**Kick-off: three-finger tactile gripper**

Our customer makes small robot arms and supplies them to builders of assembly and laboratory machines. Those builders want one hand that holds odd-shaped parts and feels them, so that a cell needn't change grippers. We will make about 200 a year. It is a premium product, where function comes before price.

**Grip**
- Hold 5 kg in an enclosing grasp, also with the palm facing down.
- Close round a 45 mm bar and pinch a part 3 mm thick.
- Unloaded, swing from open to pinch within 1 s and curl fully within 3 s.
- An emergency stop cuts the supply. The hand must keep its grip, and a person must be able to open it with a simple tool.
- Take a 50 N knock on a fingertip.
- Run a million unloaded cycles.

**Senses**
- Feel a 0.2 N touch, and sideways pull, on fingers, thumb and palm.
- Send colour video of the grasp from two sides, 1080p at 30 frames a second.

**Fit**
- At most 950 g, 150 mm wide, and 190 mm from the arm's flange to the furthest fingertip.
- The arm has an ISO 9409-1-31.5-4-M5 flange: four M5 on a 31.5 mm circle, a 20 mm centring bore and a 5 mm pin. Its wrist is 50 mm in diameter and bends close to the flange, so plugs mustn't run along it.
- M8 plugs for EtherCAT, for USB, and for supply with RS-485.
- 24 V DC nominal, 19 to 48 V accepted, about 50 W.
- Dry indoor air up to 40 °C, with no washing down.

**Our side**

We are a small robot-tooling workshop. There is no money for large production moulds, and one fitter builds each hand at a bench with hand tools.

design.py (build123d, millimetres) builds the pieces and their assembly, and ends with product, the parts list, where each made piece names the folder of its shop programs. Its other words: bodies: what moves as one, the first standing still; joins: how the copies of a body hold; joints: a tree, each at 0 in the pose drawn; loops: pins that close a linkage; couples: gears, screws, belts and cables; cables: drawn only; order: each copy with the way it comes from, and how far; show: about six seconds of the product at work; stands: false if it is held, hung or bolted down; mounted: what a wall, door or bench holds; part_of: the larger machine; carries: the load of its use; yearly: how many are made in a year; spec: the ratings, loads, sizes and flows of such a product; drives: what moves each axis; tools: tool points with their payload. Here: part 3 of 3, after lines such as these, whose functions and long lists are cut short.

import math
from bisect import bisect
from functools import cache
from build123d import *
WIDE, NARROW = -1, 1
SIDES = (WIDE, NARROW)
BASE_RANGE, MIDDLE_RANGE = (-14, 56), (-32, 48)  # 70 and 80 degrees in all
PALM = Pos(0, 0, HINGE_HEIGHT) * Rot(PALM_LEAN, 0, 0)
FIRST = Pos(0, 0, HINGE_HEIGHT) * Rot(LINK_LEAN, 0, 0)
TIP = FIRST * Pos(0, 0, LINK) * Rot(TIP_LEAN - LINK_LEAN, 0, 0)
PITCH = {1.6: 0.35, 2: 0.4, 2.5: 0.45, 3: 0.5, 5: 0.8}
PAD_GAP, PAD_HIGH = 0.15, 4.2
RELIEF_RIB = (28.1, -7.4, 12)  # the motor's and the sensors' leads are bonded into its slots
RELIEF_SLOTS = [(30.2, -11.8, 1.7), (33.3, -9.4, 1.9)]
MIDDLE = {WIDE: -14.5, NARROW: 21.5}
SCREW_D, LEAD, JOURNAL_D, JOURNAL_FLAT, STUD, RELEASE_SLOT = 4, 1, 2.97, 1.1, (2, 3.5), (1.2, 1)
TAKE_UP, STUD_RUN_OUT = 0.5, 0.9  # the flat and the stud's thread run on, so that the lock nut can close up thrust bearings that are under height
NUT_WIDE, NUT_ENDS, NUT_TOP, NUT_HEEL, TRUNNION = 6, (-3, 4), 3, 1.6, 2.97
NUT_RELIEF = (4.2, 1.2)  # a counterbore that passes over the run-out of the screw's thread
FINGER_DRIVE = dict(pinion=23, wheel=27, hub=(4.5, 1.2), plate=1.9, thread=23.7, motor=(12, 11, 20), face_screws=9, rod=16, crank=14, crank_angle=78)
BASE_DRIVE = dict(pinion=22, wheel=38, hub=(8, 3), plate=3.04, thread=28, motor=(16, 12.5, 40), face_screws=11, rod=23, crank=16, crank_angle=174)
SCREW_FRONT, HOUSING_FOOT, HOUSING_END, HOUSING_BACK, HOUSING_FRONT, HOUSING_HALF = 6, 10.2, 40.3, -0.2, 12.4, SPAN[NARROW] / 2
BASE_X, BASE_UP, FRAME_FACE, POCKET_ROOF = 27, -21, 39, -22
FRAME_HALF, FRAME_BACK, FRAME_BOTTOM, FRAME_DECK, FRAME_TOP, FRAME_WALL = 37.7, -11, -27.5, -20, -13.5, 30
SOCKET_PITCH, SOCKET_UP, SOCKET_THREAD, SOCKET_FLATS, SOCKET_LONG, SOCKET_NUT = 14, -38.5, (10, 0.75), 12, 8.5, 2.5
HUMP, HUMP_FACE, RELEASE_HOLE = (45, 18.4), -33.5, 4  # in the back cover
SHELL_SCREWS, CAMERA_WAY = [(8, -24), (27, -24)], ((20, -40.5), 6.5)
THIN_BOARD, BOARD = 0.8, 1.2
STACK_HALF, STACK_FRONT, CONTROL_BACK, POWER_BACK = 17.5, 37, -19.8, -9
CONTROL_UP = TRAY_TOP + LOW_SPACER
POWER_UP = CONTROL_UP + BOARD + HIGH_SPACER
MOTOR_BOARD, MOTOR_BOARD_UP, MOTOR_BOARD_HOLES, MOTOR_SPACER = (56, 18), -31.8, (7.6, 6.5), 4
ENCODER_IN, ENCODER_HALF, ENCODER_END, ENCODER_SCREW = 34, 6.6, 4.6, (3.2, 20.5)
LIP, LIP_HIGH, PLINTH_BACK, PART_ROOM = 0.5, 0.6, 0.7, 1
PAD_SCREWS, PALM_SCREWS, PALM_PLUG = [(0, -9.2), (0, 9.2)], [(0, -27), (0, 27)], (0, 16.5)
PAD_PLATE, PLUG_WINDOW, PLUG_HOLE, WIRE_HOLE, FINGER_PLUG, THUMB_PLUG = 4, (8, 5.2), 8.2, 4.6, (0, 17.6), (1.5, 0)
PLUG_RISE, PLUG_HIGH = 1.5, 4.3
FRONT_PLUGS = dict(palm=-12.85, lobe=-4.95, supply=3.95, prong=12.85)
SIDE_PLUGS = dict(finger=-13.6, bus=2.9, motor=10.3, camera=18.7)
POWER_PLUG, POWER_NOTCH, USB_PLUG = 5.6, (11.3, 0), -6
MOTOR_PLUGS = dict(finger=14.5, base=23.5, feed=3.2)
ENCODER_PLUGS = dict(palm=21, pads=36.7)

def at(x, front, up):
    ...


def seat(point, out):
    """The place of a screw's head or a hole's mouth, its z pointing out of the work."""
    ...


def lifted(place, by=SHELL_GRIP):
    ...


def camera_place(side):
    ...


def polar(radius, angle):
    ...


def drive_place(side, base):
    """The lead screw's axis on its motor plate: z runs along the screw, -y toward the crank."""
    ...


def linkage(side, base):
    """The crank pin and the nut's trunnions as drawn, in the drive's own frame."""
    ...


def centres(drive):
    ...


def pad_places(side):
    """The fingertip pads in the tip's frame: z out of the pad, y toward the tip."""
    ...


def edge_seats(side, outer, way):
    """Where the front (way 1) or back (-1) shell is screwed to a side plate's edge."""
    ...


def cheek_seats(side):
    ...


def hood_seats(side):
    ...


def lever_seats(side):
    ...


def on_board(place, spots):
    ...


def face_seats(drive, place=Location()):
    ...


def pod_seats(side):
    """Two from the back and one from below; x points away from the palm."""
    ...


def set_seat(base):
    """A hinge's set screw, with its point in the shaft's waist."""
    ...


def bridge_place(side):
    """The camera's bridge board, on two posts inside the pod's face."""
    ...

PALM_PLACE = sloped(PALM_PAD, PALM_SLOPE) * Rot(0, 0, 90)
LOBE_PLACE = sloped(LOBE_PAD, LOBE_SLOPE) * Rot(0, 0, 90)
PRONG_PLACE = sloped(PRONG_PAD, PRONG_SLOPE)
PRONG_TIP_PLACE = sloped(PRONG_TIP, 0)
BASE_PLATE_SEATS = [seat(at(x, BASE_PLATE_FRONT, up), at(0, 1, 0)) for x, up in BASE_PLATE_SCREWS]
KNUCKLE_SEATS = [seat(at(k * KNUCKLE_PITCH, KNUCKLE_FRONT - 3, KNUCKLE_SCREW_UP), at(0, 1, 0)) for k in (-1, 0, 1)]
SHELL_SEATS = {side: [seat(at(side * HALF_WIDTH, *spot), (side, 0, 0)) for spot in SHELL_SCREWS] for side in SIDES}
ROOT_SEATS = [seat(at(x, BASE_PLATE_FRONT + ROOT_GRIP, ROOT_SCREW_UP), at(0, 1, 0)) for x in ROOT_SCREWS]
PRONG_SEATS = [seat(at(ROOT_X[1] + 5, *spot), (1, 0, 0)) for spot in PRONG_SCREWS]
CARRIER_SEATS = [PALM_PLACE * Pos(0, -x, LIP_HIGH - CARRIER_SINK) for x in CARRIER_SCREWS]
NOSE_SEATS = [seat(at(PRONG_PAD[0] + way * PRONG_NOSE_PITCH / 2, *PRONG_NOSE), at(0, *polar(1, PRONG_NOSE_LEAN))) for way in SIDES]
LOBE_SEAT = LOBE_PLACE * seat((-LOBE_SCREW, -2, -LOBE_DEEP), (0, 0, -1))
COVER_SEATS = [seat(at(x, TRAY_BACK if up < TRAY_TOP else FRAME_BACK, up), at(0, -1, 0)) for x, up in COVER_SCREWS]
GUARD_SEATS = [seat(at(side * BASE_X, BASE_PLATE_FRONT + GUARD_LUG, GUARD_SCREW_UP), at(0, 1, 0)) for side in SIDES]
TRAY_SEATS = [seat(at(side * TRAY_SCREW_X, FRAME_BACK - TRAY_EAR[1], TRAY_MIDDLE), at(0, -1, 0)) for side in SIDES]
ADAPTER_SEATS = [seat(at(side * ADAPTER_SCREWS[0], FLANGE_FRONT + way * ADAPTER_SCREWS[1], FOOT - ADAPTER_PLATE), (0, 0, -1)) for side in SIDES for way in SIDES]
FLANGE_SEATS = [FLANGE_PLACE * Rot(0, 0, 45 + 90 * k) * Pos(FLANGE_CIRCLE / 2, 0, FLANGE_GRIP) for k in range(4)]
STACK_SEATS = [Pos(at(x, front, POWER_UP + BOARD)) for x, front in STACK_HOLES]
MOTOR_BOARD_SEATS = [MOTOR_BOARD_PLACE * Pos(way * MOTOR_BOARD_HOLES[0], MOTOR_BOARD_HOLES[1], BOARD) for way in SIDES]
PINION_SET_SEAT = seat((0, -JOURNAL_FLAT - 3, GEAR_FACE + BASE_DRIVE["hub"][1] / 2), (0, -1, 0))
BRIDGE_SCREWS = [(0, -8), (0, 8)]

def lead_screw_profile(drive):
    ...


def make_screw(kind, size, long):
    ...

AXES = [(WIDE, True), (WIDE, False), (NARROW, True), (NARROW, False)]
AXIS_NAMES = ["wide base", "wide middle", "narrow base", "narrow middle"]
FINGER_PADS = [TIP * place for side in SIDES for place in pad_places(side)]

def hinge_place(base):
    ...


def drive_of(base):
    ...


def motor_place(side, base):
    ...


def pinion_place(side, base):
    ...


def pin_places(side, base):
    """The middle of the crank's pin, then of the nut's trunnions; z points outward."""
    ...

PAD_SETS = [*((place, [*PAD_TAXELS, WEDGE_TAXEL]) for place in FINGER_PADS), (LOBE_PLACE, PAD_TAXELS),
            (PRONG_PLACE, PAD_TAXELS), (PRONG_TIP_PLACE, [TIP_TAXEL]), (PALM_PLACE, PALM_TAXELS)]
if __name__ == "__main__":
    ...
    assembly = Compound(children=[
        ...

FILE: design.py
        *[place * make_screw("ISO10642", 2, 6) for side in SIDES for place in face_seats(BASE_DRIVE, drive_place(side, True))],  # Base motor screw
        *[PALM * place * make_screw("ISO10642", 2.5, 8) for place in BASE_PLATE_SEATS],  # Base plate screw
        *[PALM * place * make_screw("ISO4762", 2.5, 14) for place in KNUCKLE_SEATS],  # Knuckle screw
        *[PALM * place * make_screw("ISO7045", 2, 5) for place in GUARD_SEATS],  # Guard screw
        *[PALM * place * make_screw("ISO7045", 2, 6) for place in TRAY_SEATS],  # Tray screw
        *[PALM * place * make_screw("ISO10642", 3, 10) for place in ADAPTER_SEATS],  # Adapter screw
        *[PALM * place * make_screw("ISO4762", 5, 8) for place in FLANGE_SEATS],  # Flange screw
        *[PALM * place * make_screw("ISO7045", 2, 6) for side in SIDES for place in SHELL_SEATS[side]],  # Palm shell screw
        *[PALM * place * make_screw("ISO4762", 3, 16) for place in ROOT_SEATS],  # Thumb screw
        *[place * make_screw("ISO4762", 3, 10) for place in PRONG_SEATS],  # Prong screw
        *[place * make_screw("ISO10642", 2.5, 8) for place in CARRIER_SEATS],  # Carrier screw
        *[TIP * place * make_screw("ISO10642", 2, 10) for side in SIDES for place in lever_seats(side)],  # Lever screw
        *[PALM * place * make_screw("ISO7045", 2, 16) for place in STACK_SEATS],  # Stack screw
        *[PALM * place * make_screw("ISO7045", 2, 10) for place in MOTOR_BOARD_SEATS],  # Motor board screw
        *[FIRST * seat(at(side * (ENCODER_IN + THIN_BOARD), *ENCODER_SCREW), (side, 0, 0)) * make_screw("ISO7045", 2, 5) for side in SIDES],  # Encoder screw
        *[spot * make_screw("ISO7045", 1.6, 4) for place in (*FINGER_PADS, LOBE_PLACE, PRONG_PLACE) for spot in on_board(place, PAD_SCREWS)],  # Hall board screw
        *[spot * make_screw("ISO7045", 1.6, 4) for spot in on_board(PALM_PLACE, PALM_SCREWS)],  # Hall board screw
        *[FIRST * cheek_seats(side)[0] * make_screw("ISO10642", 2, 6) for side in SIDES],  # Low cheek screw
        *[FIRST * cheek_seats(side)[1] * make_screw("ISO10642", 2, 8) for side in SIDES],  # High cheek screw
        *[FIRST * lifted(place) * make_screw("ISO4762", 1.6, 5) for outer in (True, False) for place in edge_seats(WIDE, outer, 1)],  # Front shell screw
        *[FIRST * lifted(place) * make_screw("ISO4762", 1.6, 5) for side in SIDES for outer in (True, False) for place in edge_seats(side, outer, -1)],  # Back shell screw
        *[TIP * lifted(place, 1) * make_screw("ISO4762", 1.6, 4) for side in SIDES for place in hood_seats(side)],  # Hood screw
        *[lifted(place) * make_screw("ISO4762", 1.6, 5) for place in (*NOSE_SEATS, LOBE_SEAT)],  # Thumb shell screw
        *[PALM * lifted(place) * make_screw("ISO7045", 2, 5) for place in COVER_SEATS],  # Cover screw
        *[PALM * place * make_screw("TAPPING", 2.2, 9.5) for side in SIDES for place in pod_seats(side)],  # Pod screw
        *[PALM * bridge_place(side) * Pos(x, y, 1) * make_screw("TAPPING", 1.7, 5) for side in SIDES for x, y in BRIDGE_SCREWS],  # Bridge screw
    ])


# ---------------------------------------------------------------- the product

def copies(name, first, last=None):
    return [f"{name}-{k}" for k in range(first, (last or first) + 1)]


def share(name, k, each=1):
    """The k-th lot of a piece's copies, counted from 0."""
    return copies(name, k * each + 1, (k + 1) * each)


def made(material, finish, *names, **more):
    return {name: {"folder": name.lower().replace(" ", "_"), "material": material, "finish": finish, **more} for name in names}


def bought(what, *names, **more):
    return {name: {"bought": what, **more} for name in names}


def point(frame, x=0, front=0, up=0):
    return [round(v, 4) for v in (frame * Pos(at(x, front, up))).position]


def way(frame, x=0, front=0, up=0):
    return [round(a - b, 4) for a, b in zip(point(frame, x, front, up), point(frame))]


def put(what, frame=None, x=0, front=0, up=0, travel=30):
    what = [what] if isinstance(what, str) else what
    return {"put": what, "from": way(frame, x, front, up), "travel": travel} if frame else {"put": what}


def steered(what, frame, *moves):
    """Put by several straight moves, given from its place outward."""
    return {"put": [what], "path": [way(frame, *move) for move in moves]}


def screwed(names, places):
    return [put(name, place, up=1, travel=20) for name, place in zip(names, places)]


def group(name, steps, frame, x=0, front=0, up=0, travel=40):
    return [{"group": name, "steps": steps}, put("@" + name, frame, x, front, up, travel)]


def face_threads(drive):
    return [{"male": False, "d": 2, "pitch": PITCH[2], "from": [x, 0, 0], "to": [x, 0, 4]} for x in (-drive["face_screws"] / 2, drive["face_screws"] / 2)]


def lead_threads(drive):
    (_, tip), _, _, (_, shoulder), _, (_, back), *_, (_, end) = lead_screw_profile(drive)
    return [{"male": True, "d": d, "pitch": pitch, "from": [0, 0, start], "to": [0, 0, stop]}
            for d, pitch, start, stop in ((SCREW_D, LEAD, tip, shoulder + 0.6), (STUD[0], PITCH[2], end, back - STUD_RUN_OUT))]


BASE_MOTOR = "coreless DC motor 16 x 40 with 5.3:1 gearhead, 12 V 1.4 A, 11.5 mN m, 13200 rpm unloaded"
FINGER_MOTOR = "coreless DC motor 12 x 20 with 35:1 gearhead, 12 V 0.3 A, 1.9 mN m, 16000 rpm unloaded"
PANEL_THREAD = {"male": True, "d": SOCKET_THREAD[0], "pitch": SOCKET_THREAD[1], "from": [0, 0, 0], "to": [0, 0, -SOCKET_LONG]}
DARK, STEEL, BLACKENED = "#48484a anodised", "stainless steel", "blackened steel"
PIECES = {
    **made("PA12", "white paint", "Palm shell", "Thumb shell", "Back cover", "Left pod", "Right pod", "Wide front shell",
           "Narrow front shell", "Wide back shell", "Narrow back shell", "Wide hood", "Narrow hood", "Hinge cap"),
    **made("PA12", "white plastic", "Gear guard"),
    **made("aluminium 6061-T6", DARK, "Palm frame", "Board tray", "Finger motor plate", "Palm carrier"),
    **made("aluminium 7075-T6", DARK, "Flange adapter", "Knuckle bracket", "Thumb support", "Prong support", "Wide crank plate", "Narrow crank plate", "Wide inner plate",
           "Narrow inner plate", "Wide drive housing", "Narrow drive housing", "Wide tip lever", "Narrow tip lever", "Wide pad plate", "Narrow pad plate"),
    **made("stainless steel 303", STEEL, "Wide hinge shaft", "Narrow hinge shaft"),  # non-magnetic, for the encoders
    **made("alloy steel 42CrMo4", BLACKENED, "Base lead screw", threads=lead_threads(BASE_DRIVE)),  # from quenched and tempered bar
    **made("alloy steel 42CrMo4", BLACKENED, "Finger lead screw", threads=lead_threads(FINGER_DRIVE)),
    **made("stainless steel 304", STEEL, "Base rod", "Finger rod", "Base motor plate"),
    **made("phosphor bronze", "bronze", "Sliding nut",
           threads=[{"male": False, "d": SCREW_D, "pitch": LEAD, "from": [0, 0, NUT_ENDS[0] + NUT_RELIEF[1]], "to": [0, 0, NUT_ENDS[1]]}]),
    **made("brass C360", "brass", "Base wheel", "Base pinion", "Finger wheel", "Finger pinion"),
    **made("silicone", "#666666 rubber", "Finger pad"),  # all skins are of 60 Shore A
    **made("silicone", "#303030 rubber", "Lobe pad", "Prong pad", "Prong tip pad", "Palm pad"),

    **made("FR4", "black plastic", "Finger Hall board", "Thumb Hall board", "Tip Hall board", "Palm Hall board", "Wide encoder board", "Narrow encoder board"),
    **made("FR4", "green plastic", "Control board", "Power board", "Motor board"),
    **bought(BASE_MOTOR, "Base gearmotor", material="steel", finish="nickel", grams=58, threads=face_threads(BASE_DRIVE)),
    **bought(BASE_MOTOR, "Base motor shaft", material="steel", finish="steel", grams=0.7),
    **bought(FINGER_MOTOR, "Finger gearmotor", material="steel", finish="nickel", grams=17, threads=face_threads(FINGER_DRIVE)),
    **bought(FINGER_MOTOR, "Finger motor shaft", material="steel", finish="steel", grams=0.5),
    **bought("thrust ball bearing F3-8M 3x8x3.5", "Thrust bearing", "Thrust bearing washer", material="steel", finish="steel"),
    **bought("flanged plain bush 4 x 5.5 x 3, PTFE on steel", "Hinge bush", material="steel", finish="steel"),
    **bought("plain bush 3 x 4.5 x 3, PTFE on steel", "Journal bush", material="steel", finish="steel"),
    **bought("MAGNET 3x1", "Encoder magnet"),
    **bought("bonded NdFeB magnet 2 x 0.5, remanence 0.6 T", "Pad magnet", material="steel", finish="black paint"),
    **bought("camera module 1080p 30 fps, 170 degree lens, 3.3 V 0.3 W", "Camera", material="glass", finish="black plastic", grams=2),
    **bought("USB video bridge module 5 V 0.5 W", "Camera bridge", material="FR4", finish="green plastic", grams=2),
    **bought("M8 panel socket, M10x0.75 body, 4 pins, D-coded, for EtherCAT", "EtherCAT socket", material="brass", finish="nickel", grams=5, threads=[PANEL_THREAD]),
    **bought("M8 panel socket, M10x0.75 body, 5 pins, B-coded, shielded, for USB 2.0", "USB socket", material="brass", finish="nickel", grams=5, threads=[PANEL_THREAD]),
    **bought("panel nut M10x0.75, 12 across flats", "Socket nut", material="brass", finish="nickel", threads=[{**PANEL_THREAD, "male": False, "to": [0, 0, SOCKET_NUT]}]),
    **bought("M8 panel socket, M10x0.75 body, 4 pins, 60 V 4 A, for supply and RS-485", "Supply socket", material="brass", finish="nickel", grams=5, threads=[PANEL_THREAD]),
    **bought("nylon spacer 2.2 x 4 x 3", "Low spacer", material="PA6", finish="white plastic"),
    **bought("nylon spacer 2.2 x 4 x 7", "High spacer", material="PA6", finish="white plastic"),
    **bought("nylon spacer 2.2 x 4 x 4", "Motor board spacer", material="PA6", finish="white plastic"),
    **bought("thermal pad 10 x 4.5, 4.5 thick, 6 W/mK, adhesive on one side", "Motor board thermal pad", material="silicone", finish="grey rubber"),
    **bought("thermal pad 6 x 8, 4.5 thick, 6 W/mK, adhesive on one side", "Power board thermal pad", material="silicone", finish="grey rubber"),
    **bought("silicone tube 3.2 x 4.8, 6 long", "Wire sleeve", material="silicone", finish="black rubber"),
    **bought("ISO4032 M2", "Lock nut"),
    **bought("ISO2338 2.5x10", "Crank pin"),
    **bought("ISO2338 3x10", "Dowel"),
    **bought("ISO4026 M2x3", "Pinion screw"),
    **bought("ISO4026 M2.5x3", "Set screw"),
    **bought("ISO10642 M2x5", "Housing screw", "Finger motor screw"),
    **bought("ISO10642 M2x6", "Finger plate screw", "Base motor screw", "Low cheek screw"),
    **bought("ISO10642 M2x8", "High cheek screw"),
    **bought("ISO10642 M2.5x8", "Base plate screw", "Carrier screw"),
    **bought("ISO10642 M2x10", "Lever screw"),
    **bought("ISO10642 M3x10", "Adapter screw"),
    **bought("ISO4762 M1.6x4", "Hood screw"),
    **bought("ISO4762 M1.6x5", "Front shell screw", "Back shell screw", "Thumb shell screw"),
    **bought("ISO4762 M2.5x14", "Knuckle screw"),
    **bought("ISO4762 M3x10", "Prong screw"),
    **bought("ISO4762 M3x16", "Thumb screw"),
    **bought("ISO4762 M5x8", "Flange screw", hosted=True),
    **bought("ISO7045 M1.6x4", "Hall board screw", finish=STEEL),  # A2, which leaves the pads' fields alone
    **bought("ISO7045 M2x5", "Guard screw", "Encoder screw", "Cover screw"),
    **bought("ISO7045 M2x6", "Palm shell screw", "Tray screw"),
    **bought("ISO7045 M2x10", "Motor board screw"),
    **bought("ISO7045 M2x16", "Stack screw"),
    **bought("TAPPING 2.2x9.5", "Pod screw"),
    **bought("TAPPING 1.7x5", "Bridge screw"),
}

PAD_NAMES = [*copies("Finger pad", 1, 3), "Lobe pad-1", "Prong pad-1", "Prong tip pad-1", "Palm pad-1"]
HALL_NAMES = [*copies("Finger Hall board", 1, 3), *copies("Thumb Hall board", 1, 2), "Tip Hall board-1", "Palm Hall board-1"]
PAD_MAGNETS = [copies("Pad magnet", (first := sum(len(taxels) for _, taxels in PAD_SETS[:k])) + 1, first + len(PAD_SETS[k][1])) for k in range(len(PAD_SETS))]
BODIES, JOINS, JOINTS, LOOPS, COUPLES, DRIVES = {"palm": ["Palm frame-1"]}, [["Tip Hall board-1", "Prong support-1", "glue"],
    ["Wire sleeve-1", "Prong support-1", "press"]], [], [], [], []
JOINS += [[f"Dowel-{k + 1}", piece, "press"] for k, piece in enumerate(3 * ["Palm frame-1"] + 2 * ["Thumb support-1"] + 2 * ["Flange adapter-1"])]
JOINS += [[f"{board} board thermal pad-1", "Palm frame-1", "glue"] for board in ("Motor", "Power")]

for k, side in enumerate(SIDES):
    name, pads = ("Wide", (0, 1)) if side == WIDE else ("Narrow", (2,))
    BODIES[f"{name.lower()} link"] = [
        *(f"{name} {piece}-1" for piece in ("drive housing", "crank plate", "inner plate", "front shell", "back shell", "encoder board")),
        *(copy for piece in ("Finger motor plate", "Finger gearmotor", "Encoder screw", "Low cheek screw", "High cheek screw") for copy in share(piece, k)),
        *(copy for piece in ("Finger plate screw", "Finger motor screw", "Back shell screw") for copy in share(piece, k, 2)),
        *share("Hinge bush", k, 4), *share("Thrust bearing", 2 * k + 1, 2), *share("Journal bush", 2 * k + 1),
        *share("Housing screw", k, 4), *share("Hinge cap", 2 * k + 1), *(copies("Front shell screw", 1, 3) if side == WIDE else [])]
    BODIES[f"{name.lower()} tip"] = [
        f"{name} tip lever-1", f"{name} pad plate-1", f"{name} hood-1", f"{name} hinge shaft-2",
        *share("Encoder magnet", 2 * k + 1), *share("Set screw", 2 * k + 1), *share("Lever screw", k, 2), *share("Hood screw", k, 4),
        *(copy for j in pads for copy in (PAD_NAMES[j], HALL_NAMES[j], *PAD_MAGNETS[j], *share("Hall board screw", j, 2)))]
    JOINS.append([f"Camera-{k + 1}", "Left pod-1" if side == WIDE else "Right pod-1", "glue"])

# Base: 11.5 mN m x 5.3 x 38 / 22 at 85 % gives the screw 90 N mm and 24 mm/s; finger: 1.9 mN m x 35 x 27 / 23 at 76 % gives it 59 N mm and 6.5 mm/s.
# At a friction of 0.12, and less 9 % for bearings, guide and pins, that is 206 N and 135 N. The cranks' levers are 13.6 to 16.7 mm and 7.5 to 15.5 mm,
# so the rated torques hold at the shortest lever; the bridges limit the current to 1.25 times the rated one. Without load a base joint makes 82 deg/s
# at its longest lever, and a middle joint 30 on the mean.
# Flats carry the gears' torque. A wheel's nut sets the thrust bearings to no play, and each screw is cut to 0.03 of end play in its nut.
# A finger's pinion is held on by retaining compound: motor, plate and pinion are changed as one spare.
# Screws, nuts and set screws in metal have threadlocker; lead screws, guides, teeth and pins run in plain grease without solid lubricants.
for j, ((side, base), axis) in enumerate(zip(AXES, AXIS_NAMES)):
    k, name, kind, drive = j // 2, "Wide" if side == WIDE else "Narrow", "Base" if base else "Finger", drive_of(base)
    fixed, moved = ("palm", f"{name.lower()} link") if base else (f"{name.lower()} link", f"{name.lower()} tip")
    frame, (crank, slider) = drive_place(side, base), pin_places(side, base)
    screw, rotor, wheel, pinion = (f"{kind} {piece}-{k + 1}" for piece in ("lead screw", "motor shaft", "wheel", "pinion"))
    BODIES[f"{axis} rotor"] = [rotor, pinion, *(share("Pinion screw", k) if base else [])]
    BODIES[f"{axis} screw"] = [screw, wheel, *share("Lock nut", j), *share("Thrust bearing washer", j, 2)]
    BODIES[f"{axis} nut"] = share("Sliding nut", j)
    BODIES[f"{axis} rods"] = [*share(f"{kind} rod", k, 2), *share("Crank pin", j)]
    JOINS += [[f"Encoder magnet-{j + 1}", f"{name} hinge shaft-{2 - base}", "glue"], [f"Hinge cap-{j + 1}", "Palm shell-1" if base else f"{name} front shell-1", "glue"],
              [f"Journal bush-{j + 1}", "Palm frame-1" if base else f"{name} drive housing-1", "press"], *([] if base else [[pinion, rotor, "glue"]])]
    JOINS += [[bush, f"{name} {plate} plate-1", "press"] for bush, plate in zip(share("Hinge bush", j, 2), ("crank", "inner"))]
    JOINS += [[f"Crank pin-{j + 1}", link, "press"] for link in share(f"{kind} rod", k, 2)]
    JOINTS += [
        {"name": axis, "type": "hinge", "on": fixed, "moves": moved, "at": point(hinge_place(base), MIDDLE[side]),
         "axis": [1, 0, 0], "range": list(BASE_RANGE if base else MIDDLE_RANGE)},
        {"name": f"{axis} nut", "type": "slide", "on": fixed, "moves": f"{axis} nut", "at": point(frame, up=linkage(side, base)[1].Z), "axis": way(frame, up=1)},
        {"name": f"{axis} rods", "type": "hinge", "on": f"{axis} nut", "moves": f"{axis} rods", "at": point(slider), "axis": [1, 0, 0]},
        {"name": f"{axis} screw", "type": "hinge", "on": fixed, "moves": f"{axis} screw", "at": point(frame), "axis": way(frame, up=1)},
        {"name": f"{axis} rotor", "type": "hinge", "on": fixed, "moves": f"{axis} rotor", "at": point(motor_place(side, base)), "axis": way(frame, up=1)}]
    LOOPS.append({"between": [f"{axis} rods", moved], "at": point(crank), "axis": [1, 0, 0]})
    COUPLES += [
        {"follows": f"{axis} screw", "drive": f"{axis} nut", "ratio": -360 / LEAD, "between": [screw, f"Sliding nut-{j + 1}"]},
        {"follows": f"{axis} rotor", "drive": f"{axis} screw", "ratio": -drive["wheel"] / drive["pinion"], "between": [pinion, wheel]}]
    DRIVES.append({"joint": axis, "by": [f"{kind} gearmotor-{k + 1}", rotor], "rated": 2 if base else 1, "peak": 2.5 if base else 1.25, "speed": 80 if base else 30})

# Skins and their magnets are bonded with silicone adhesive; a worn skin is peeled off its board, which bares the board's screws.
for pad, board, magnets in zip(PAD_NAMES, HALL_NAMES, PAD_MAGNETS):
    JOINS += [[pad, board, "glue"], *([magnet, pad, "glue"] for magnet in magnets)]


def screw_steps(j):
    """The journal's bush and the lead screw between its thrust bearings."""
    (side, base), k = AXES[j], j // 2
    kind, frame = "Base" if base else "Finger", drive_place(side, base)
    outer, inner = ([f"Thrust bearing-{n}", f"Thrust bearing washer-{n}"] for n in (2 * j + 1, 2 * j + 2))
    return [put(f"Journal bush-{j + 1}", frame, up=-1, travel=12), put(inner, frame, front=1, travel=14),
            put(f"{kind} lead screw-{k + 1}", frame, up=1, travel=55), put(outer, frame, up=-1, travel=12)]


def motor_steps(j):
    (side, base), k = AXES[j], j // 2
    kind, frame = "Base" if base else "Finger", drive_place(side, base)
    return [put([f"{kind} gearmotor-{k + 1}", f"{kind} motor shaft-{k + 1}"], frame, up=1, travel=62 if base else 12),
            put(share(f"{kind} motor screw", k, 2), frame, up=-1, travel=10), put(f"{kind} pinion-{k + 1}", frame, up=-1, travel=12),
            *(screwed(share("Pinion screw", k), [pinion_place(side, base) * PINION_SET_SEAT]) if base else [])]


def nut_steps(j):
    """The wheel, then the nut with a rod on each trunnion, which the screw draws into its guide."""
    (side, base), k = AXES[j], j // 2
    kind, frame = "Base" if base else "Finger", drive_place(side, base)
    rods = [put(link, frame, out, travel=4) for link, out in zip(share(f"{kind} rod", k, 2), SIDES)]
    return [put(f"{kind} wheel-{k + 1}", frame, up=-1, travel=12), put(f"Lock nut-{j + 1}", frame, up=-1, travel=6),
            *group(f"nut {j + 1}", [put(f"Sliding nut-{j + 1}"), *rods], frame, up=1, travel=42 if base else 14)]


def shaft_steps(j):
    side, base = AXES[j]
    shaft = f"{'Wide' if side == WIDE else 'Narrow'} hinge shaft-{2 - base}"
    return [put(shaft, FIRST, side, travel=40), put(f"Encoder magnet-{j + 1}", FIRST, side, travel=5),
            *screwed(share("Set screw", j), [(PALM if base else TIP) * set_seat(base)]), put(f"Crank pin-{j + 1}", FIRST, side, travel=12)]


def finger_steps(k):
    side, name, j = SIDES[k], ("Wide", "Narrow")[k], 2 * k + 1
    steps = [put(f"{name} drive housing-1"), *screw_steps(j), *group(f"motor {k + 1}", [put(f"Finger motor plate-{k + 1}"), *motor_steps(j)], FIRST, up=-1),
             put(share("Finger plate screw", k, 2), FIRST, up=-1, travel=10), *nut_steps(j)]
    for n, (plate, out) in enumerate((("crank", side), ("inner", -side))):
        bushes = put([f"Hinge bush-{4 * k + 2 * hinge + n + 1}" for hinge in (0, 1)], FIRST, -out, travel=12)
        steps += [*group(f"{name} {plate} plate", [put(f"{name} {plate} plate-1"), bushes], FIRST, out, travel=20),
                  put(share("Housing screw", 2 * k + n, 2), FIRST, out, travel=10)]
    return [*steps, put(f"{name} tip lever-1", FIRST, up=1), *shaft_steps(j), *tip_steps(k)]


def tip_steps(k):
    name, pads, hood = ("Wide", "Narrow")[k], ((0, 1), (2,))[k], share("Hood screw", k, 4)
    return [put(f"{name} pad plate-1", TIP, front=1), put(share("Lever screw", k, 2), TIP, front=1, travel=14),
            put([HALL_NAMES[j] for j in pads], TIP, front=1, travel=10), put([screw for j in pads for screw in share("Hall board screw", j, 2)], TIP, front=1, travel=8),
            put(f"{name} hood-1", TIP, front=-1, travel=45), put(hood[:2], TIP, -1, travel=8), put(hood[2:], TIP, 1, travel=8)]


def cover_steps(k):
    side, name = SIDES[k], ("Wide", "Narrow")[k]
    return [put(f"{name} encoder board-1", FIRST, front=-1, travel=25), put(f"Encoder screw-{k + 1}", FIRST, side, travel=10),
            put(f"{name} front shell-1", FIRST, front=1, travel=45), put([f"Low cheek screw-{k + 1}", f"High cheek screw-{k + 1}"], FIRST, side, travel=12),
            *([put(copies("Front shell screw", 1, 3), FIRST, front=1, travel=20)] if side == WIDE else []),
            put(f"{name} back shell-1", FIRST, front=-1), put(share("Back shell screw", k, 2), FIRST, front=-1, travel=14)]


def pod_steps(k):
    side, pod = SIDES[k], ("Left pod-1", "Right pod-1")[k]
    steps = [put(pod), put(f"Camera-{k + 1}", PALM * camera_place(side), up=1, travel=10), put(f"Camera bridge-{k + 1}", PALM, -side, travel=12),
             put(share("Bridge screw", k, 2), PALM, -side, travel=12)]
    return [*group(f"pod {k + 1}", steps, PALM, side, travel=20), *screwed(share("Pod screw", k, 3), [PALM * place for place in pod_seats(side)])]


# The tray slides in nose down, and its screws draw it level against the power board's thermal pad.
TRAY_STEPS = [
    put("Board tray-1"), put(copies("Low spacer", 1, 4), PALM, up=1, travel=8), put("Control board-1", PALM, up=1, travel=10),
    put(copies("High spacer", 1, 4), PALM, up=1, travel=10), put("Power board-1", PALM, up=1, travel=10), put(copies("Stack screw", 1, 4), PALM, up=1, travel=20)]
COVER_STEPS = [put("Back cover-1"), put(copies("Socket nut", 1, 3), PALM, front=1, travel=25),
               put(["EtherCAT socket-1", "USB socket-1", "Supply socket-1"], PALM, front=-1, travel=14)]
ADAPTER_STEPS = [put("Flange adapter-1"), put(copies("Dowel", 6, 7), PALM, up=1, travel=6), put(copies("Flange screw", 1, 4), PALM, up=1, travel=16)]
ORDER = [
    put("Palm frame-1"), put("Power board thermal pad-1", PALM, up=-1, travel=10),
    put(copies("Dowel", 2, 3), PALM, front=1, travel=7), put("Knuckle bracket-1", PALM, up=1, travel=20), put("Dowel-1", PALM, front=-1, travel=12),
    put(copies("Knuckle screw", 1, 3), PALM, front=1, travel=55), *screw_steps(0), *screw_steps(2), put("Base motor plate-1", PALM, front=1, travel=15),
    put(copies("Base plate screw", 1, 2), PALM, front=1, travel=12), *motor_steps(0), *motor_steps(2), *nut_steps(0), *nut_steps(2),
    *(step for k in (0, 1) for step in ({"group": f"finger {k + 1}", "steps": finger_steps(k)},
                                        steered(f"@finger {k + 1}", PALM, (0, *polar(11, 78)), (0, 0, 30)), *shaft_steps(2 * k))),
    *cover_steps(1), *cover_steps(0),
    put("Palm shell-1", PALM, front=1, travel=70), put(copies("Palm shell screw", 1, 2), PALM, -1, travel=8), put(copies("Palm shell screw", 3, 4), PALM, 1, travel=8),
    put("Gear guard-1", PALM, front=1, travel=15), put(copies("Guard screw", 1, 2), PALM, front=1, travel=15),
    put("Thumb support-1", PALM, front=1), put(copies("Thumb screw", 1, 2), PALM, front=1, travel=40),
    put(copies("Dowel", 4, 5), PALM, 1, travel=8), put("Prong support-1", PALM, 1, travel=25), put(copies("Prong screw", 1, 2), PALM, 1, travel=25),
    put("Palm carrier-1", PALM_PLACE, up=1, travel=10), put(copies("Carrier screw", 1, 2), PALM_PLACE, up=1, travel=12),
    put("Thumb shell-1", PALM, front=1, travel=70), *screwed(copies("Thumb shell screw", 1, 3), (*NOSE_SEATS, LOBE_SEAT)),
    *(put(what, PAD_SETS[j][0], up=1, travel=8) for j, n in ((3, 3), (4, 4), (6, 5)) for what in (HALL_NAMES[j], share("Hall board screw", n, 2))),
    put("Wire sleeve-1", PRONG_TIP_PLACE, up=1, travel=10), put("Tip Hall board-1", PRONG_TIP_PLACE, up=1, travel=8),
    *pod_steps(0), *pod_steps(1), *group("tray", TRAY_STEPS, PALM, front=-1, travel=65), put(copies("Tray screw", 1, 2), PALM, front=-1, travel=10),
    put("Motor board thermal pad-1", PALM, front=-1, travel=8), put(copies("Motor board spacer", 1, 2), PALM, front=-1, travel=8), put("Motor board-1", PALM, front=-1, travel=10),
    put(copies("Motor board screw", 1, 2), PALM, front=-1, travel=12), *group("cover", COVER_STEPS, PALM, front=-1, travel=20),
    put(copies("Cover screw", 1, 4), PALM, front=-1, travel=16),
    put(copies("Hinge cap", 1, 2), PALM, -1, travel=6), put(copies("Hinge cap", 3, 4), PALM, 1, travel=6),
    *(step for j, (place, _) in enumerate(PAD_SETS)
      for step in group(f"pad {j + 1}", [put(PAD_NAMES[j]), put(PAD_MAGNETS[j], place, up=-1, travel=6)], place, up=1, travel=8)),
    *group("adapter", ADAPTER_STEPS, PALM, up=-1, travel=12), put(copies("Adapter screw", 1, 4), PALM, up=-1, travel=12),
]


def lead(d, finish, *stretches):
    """A cable through stretches of (body, frame, points), heading at each point along its neighbours."""
    spots = [(body, Vector(point(frame, *p))) for body, frame, points in stretches for p in points]
    steps = [(b - a).normalized() for (_, a), (_, b) in zip(spots, spots[1:])]
    headings = [(a + b).normalized() for a, b in zip(steps[:1] + steps, steps + steps[-1:])]
    return {"d": d, "finish": f"{finish} plastic", "through": [[body, [round(v, 2) for v in spot], [round(v, 3) for v in heading]]
        for (body, spot), heading in zip(spots, headings)]}


def palm(*points, side=1):
    return "palm", PALM, [(side * x, front, up) for x, front, up in points]


def pad_plug(body, place, spot, *depths):
    return body, place, [(spot[0], -spot[1], LIP_HIGH - depth) for depth in depths]


def front_plug(name):
    return palm((FRONT_PLUGS[name], STACK_FRONT + 4.5, CONTROL_LEVEL + 0.3), (FRONT_PLUGS[name], STACK_FRONT, CONTROL_LEVEL))


def side_plug(name, side):
    return palm((STACK_HALF, SIDE_PLUGS[name], CONTROL_LEVEL), side=side)


def side_leads(side):
    link, tip = (f"{'wide' if side == WIDE else 'narrow'} {body}" for body in ("link", "tip"))
    out = lambda body, frame, *points: (body, frame, [(side * x, front, up) for x, front, up in points])
    plug_x, motor_x, motor_front = ENCODER_IN + THIN_BOARD + PLUG_RISE, side * MIDDLE[side], SCREW_FRONT - centres(FINGER_DRIVE)
    motor_end, board_top = HOUSING_FOOT + sum(FINGER_DRIVE["motor"][1:]), MOTOR_BOARD_UP + MOTOR_BOARD[1] / 2
    (motor_slot, sensor_slot), relief = (slot[:2] for slot in RELIEF_SLOTS), RELIEF_RIB[2]
    motor_bow = [(23, -9.8, 43), (16, -7.8, 44)] if side == WIDE else [(26, -11, 42.4), (23, -9.2, 44.4), (19.8, -7.4, 43.6)]
    leads = [
        lead(1.2, "grey", side_plug("bus", side), palm((21.5, 1.6, -44.2), (22.8, -3.5, -46), (21.4, -10, -46.2), (19, -16, -44), (16, -21, -40.6), SOCKET_END, side=side)),
        lead(1.2, "black", side_plug("camera", side), palm((21.5, 18.9, -43.8), (27, 19.3, -45.3), (33, 19.7, -43.2),
            (36.5, 20, -41.4), (40, *CAMERA_WAY[0]), (42.4, 20.3, -38.5), (43.2, 20.6, -34.5), side=side)),
        lead(0.3, "orange", out("palm", PALM * camera_place(side), (-2, 0, -7.2), (-7, 0, -7.6), (-11.5, 0, -7.6)), palm((44.4, 29.5, -16.5), (43.3, 27, -20.5), side=side)),
        lead(1.2, "red", palm((MOTOR_PLUGS["base"], MOTOR_LEVEL, board_top - MOTOR_BOARD[1]), (24.8, -17.8, -44.4), (29, -17.8, -44.8),
                              (31.6, -17.4, -41.4), (31.6, -16, -37.6), (BASE_X + 4, FRAME_FACE - sum(BASE_DRIVE["motor"][1:]), -36), side=side)),
        lead(1.2, "red", palm((MOTOR_PLUGS["finger"], MOTOR_LEVEL, board_top), (14, -17.5, -15), (11, -17, -8), (15.5, -17, -2.5), (22.5, -16, -2.5), (28, -13, -1), side=side),
             out(link, FIRST, (*motor_slot, relief - 3), (*motor_slot, relief + 3), (27.5, -12, 22), (27, -12.2, 30), (27, -11.8, 38),
                 *motor_bow, (motor_x - 3, motor_front, motor_end))),
        lead(1.4, "black", side_plug("finger", side), palm((22.5, -14.4, -44.6), (29, -15.2, -46.4), (34.2, -15, -42), (35.2, -14.8, -33), (34.4, -16.6, -23),
                                                         (30.5, -18.2, -17), (24, -18.6, -14.5), (22.5, -18.4, -9.5), (26, -17.4, -6), (30.5, -14.5, -4.5), (33, -10.5, -0.5), side=side),
             out(link, FIRST, (*sensor_slot, relief - 3), (*sensor_slot, relief + 2), (34.4, -9, 17.8), (plug_x, -ENCODER_HALF, ENCODER_PLUGS["palm"]))),
    ]
    for place in pad_places(side):
        x = side * place.position.X
        back = [(x, 11.5, 42), ((3 * x + 28) / 4, 9, 35), ((x + 84) / 4, 9, 30)] if side == WIDE else [(x + 0.5, 13.5, 36), (26.5, 11, 29)]
        back += [(28.5, 11.5, 21), (28.5, 8, 15.5), (28.5, 0, 14), (28.5, -5.5, 9)]
        leads.append(lead(1, "black", pad_plug(tip, TIP * place, FINGER_PLUG, PLUG_HIGH, PLUG_HIGH + 1.5), out(tip, TIP, *back),
                          out(link, FIRST, (30, -9.4, 44), (33.4, -10, 38.8), (plug_x, -ENCODER_HALF, ENCODER_PLUGS["pads"]))))
    return leads


# Rails: 19 to 48 V, 3 A, from the supply socket through fuse, surge clamp and a soft switch that opens at 56 V; the host's stop button cuts it, and with it the drives.
# A clamp on the power board takes what the motors give back when they brake, under 1 J for all four.
# 5 V, 1.5 A, from the power board to the control board, and on to both cameras' bridges (USB leads); their hub ends at the USB socket.
# 3.3 V, 1 A, from the control board to both encoder boards and the seven Hall boards; the motor board makes its own.
# Each finger's black lead carries its two encoders and its pads' bus; the thumb's pads have leads of their own.
# Plugs differ where a swap would do harm: 12 V has 2 pins at 2 mm; the inlet has 4 at 1.5 mm, EtherCAT 4 at 1.25 and the motor board's link 4 at 0.8;
# at 1 mm, 5 V has 6, USB 5, the pads 4 and RS-485 3.
# RS-485 and USB have TVS arrays at their plugs. Each pad bus has one pair of pull-ups, on the control board.
# No brakes: the screws' lead angle of 5.4 degrees is under their friction angle of 7.9, so a grip stays when the supply is cut.
# The sockets' leads have 25 mm more length coiled in the cover's hump, and the thumb's 30 mm between the gear guard's fences
CONTROL_LEVEL, POWER_LEVEL = CONTROL_UP + BOARD + PLUG_RISE, POWER_UP + BOARD + PLUG_RISE
MOTOR_LEVEL, FEED_UP = FRAME_BACK - MOTOR_SPACER - BOARD - PLUG_RISE, MOTOR_BOARD_UP + MOTOR_PLUGS["feed"]
SOCKET_END = (SOCKET_PITCH, HUMP_FACE + SOCKET_LONG, SOCKET_UP)
INLET_LEAD, FEED_WIRE = 2, 1.1  # the inlet has two AWG 26 wires for each pole, and 12 V one of AWG 22; all in thin ETFE
FEED_LOOP = [(20, -12.8, -26), (26, -12.3, -24.4), (30, -12.2, -24.2), (32.5, -13, -24.8), (33.5, -15, -26.4), (32.5, -16.9, -28),
             (30, MOTOR_LEVEL, FEED_UP), (MOTOR_BOARD[0] / 2, MOTOR_LEVEL, FEED_UP)]
CABLES = [
    lead(INLET_LEAD, "red", palm((POWER_PLUG, POWER_NOTCH[1], POWER_LEVEL), (6.2, -5.4, -35.8), (7.2, -11, -40.2), (9.2, -15.8, -42.4), (12, -21.4, -41.2), SOCKET_END)),
    *(lead(FEED_WIRE, colour, palm((POWER_PLUG + pin, POWER_NOTCH[1], POWER_LEVEL), (7 + pin, -6, -34), (12.5, pin / 2 - 12, pin - 30.4),
                                   *((x, front, up + pin) for x, front, up in FEED_LOOP), side=WIDE)) for colour, pin in (("red", 1), ("black", -1))),
    lead(1.2, "grey", side_plug("motor", NARROW), palm((21.5, 9.6, -44.4), (26, 3, -45.5), (30.5, -6, -44.6), (33.2, -13, -42.4), (33.6, -16.8, -35),
                                                       (32, -17.7, -29.6), (MOTOR_BOARD[0] / 2, MOTOR_LEVEL, FEED_UP))),
    lead(1.2, "black", palm((USB_PLUG, CONTROL_BACK, CONTROL_LEVEL), (USB_PLUG + 1, -22.6, -42.2), (-2, -23.4, -39.6), (0, *SOCKET_END[1:]))),
    lead(1.2, "red", palm(*((FRONT_PLUGS["supply"], STACK_FRONT + out, POWER_LEVEL - down)
                            for out, down in ((0, 0), (4.5, 0), (7.4, 1.2), (8.6, 4.1), (7.4, 7), (4.5, 8.2), (0, 8.2))))),
    lead(1, "black", pad_plug("palm", PALM_PLACE, PALM_PLUG, PLUG_HIGH, 6), palm((-14.6, 47, -17.5), (-14.4, 46.5, -26), (-14, 46.5, -34), (-12.6, 45.4, -40)), front_plug("palm")),
    lead(1, "black", pad_plug("palm", LOBE_PLACE, THUMB_PLUG, PLUG_HIGH), palm((-18.5, 76.5, -19.5), (-17.5, 70, -25.5), (-15, 61, -32), (-8, 51, -38)), front_plug("lobe")),
    lead(1, "black", pad_plug("palm", PRONG_PLACE, THUMB_PLUG, PLUG_HIGH, 14), palm((22.5, 90.5, -12), (22, 86, -21), (20, 72, -30.5), (15, 55, -37)), front_plug("prong")),
    *(lead(0.8, colour, pad_plug("palm", PRONG_TIP_PLACE, (x, 0), 0, 7), palm((22.5 + x, 95.5, 4), (22.5 + x, 94, -6),
        (22.5 + x, 88, -18), (21 + x, 73, -31.5), (16 + x, 55, -38.5)), front_plug("prong"))
      for colour, x in (("red", -0.8), ("black", 0.8))),
    *side_leads(WIDE), *side_leads(NARROW),
]

product = {
    "name": "Three-finger tactile end effector",
    "yearly": 200,
    "pieces": PIECES,
    "bodies": BODIES,
    "joins": JOINS,
    "joints": JOINTS,
    "loops": LOOPS,
    "couples": COUPLES,
    "drives": DRIVES,
    # 5 kg lie in the closed hand; each finger then presses with about 16 N.
    "tools": [{"on": "Palm pad-1", "at": point(PALM_PLACE, up=PAD_HIGH), "payload_kg": 5},
              *({"on": PAD_NAMES[j], "at": point(FINGER_PADS[j], up=PAD_HIGH), "payload_kg": 1.6} for j in (0, 2))],
    "cables": CABLES,
    "order": ORDER,
    "show": [
        {"move": {"wide base": -12, "narrow base": -12, "wide middle": -15, "narrow middle": -15}, "seconds": 0.9},
        {"move": {"narrow base": 56, "narrow middle": 1, "wide middle": 5}, "seconds": 1.3},
        {"move": {"wide base": 50, "wide middle": 25}, "seconds": 1.2},
        {"move": {"wide base": 15, "narrow base": 15, "wide middle": 36, "narrow middle": 30}, "seconds": 1.6},
        {"move": {"wide base": 0, "narrow base": 0, "wide middle": 0, "narrow middle": 0}, "seconds": 1.9}],
    "stands": False,
    "mounted": ["Flange adapter-1"],
    "part_of": "robot arm",
    "carries": [{"on": ["Palm pad-1", "Lobe pad-1"], "newtons": 49}],
    "spec": {"grams": 836, "volts": 24, "watts": 50, "mates": [["Flange adapter-1", "PCD 31.5"]]},  # watts: an estimate
}
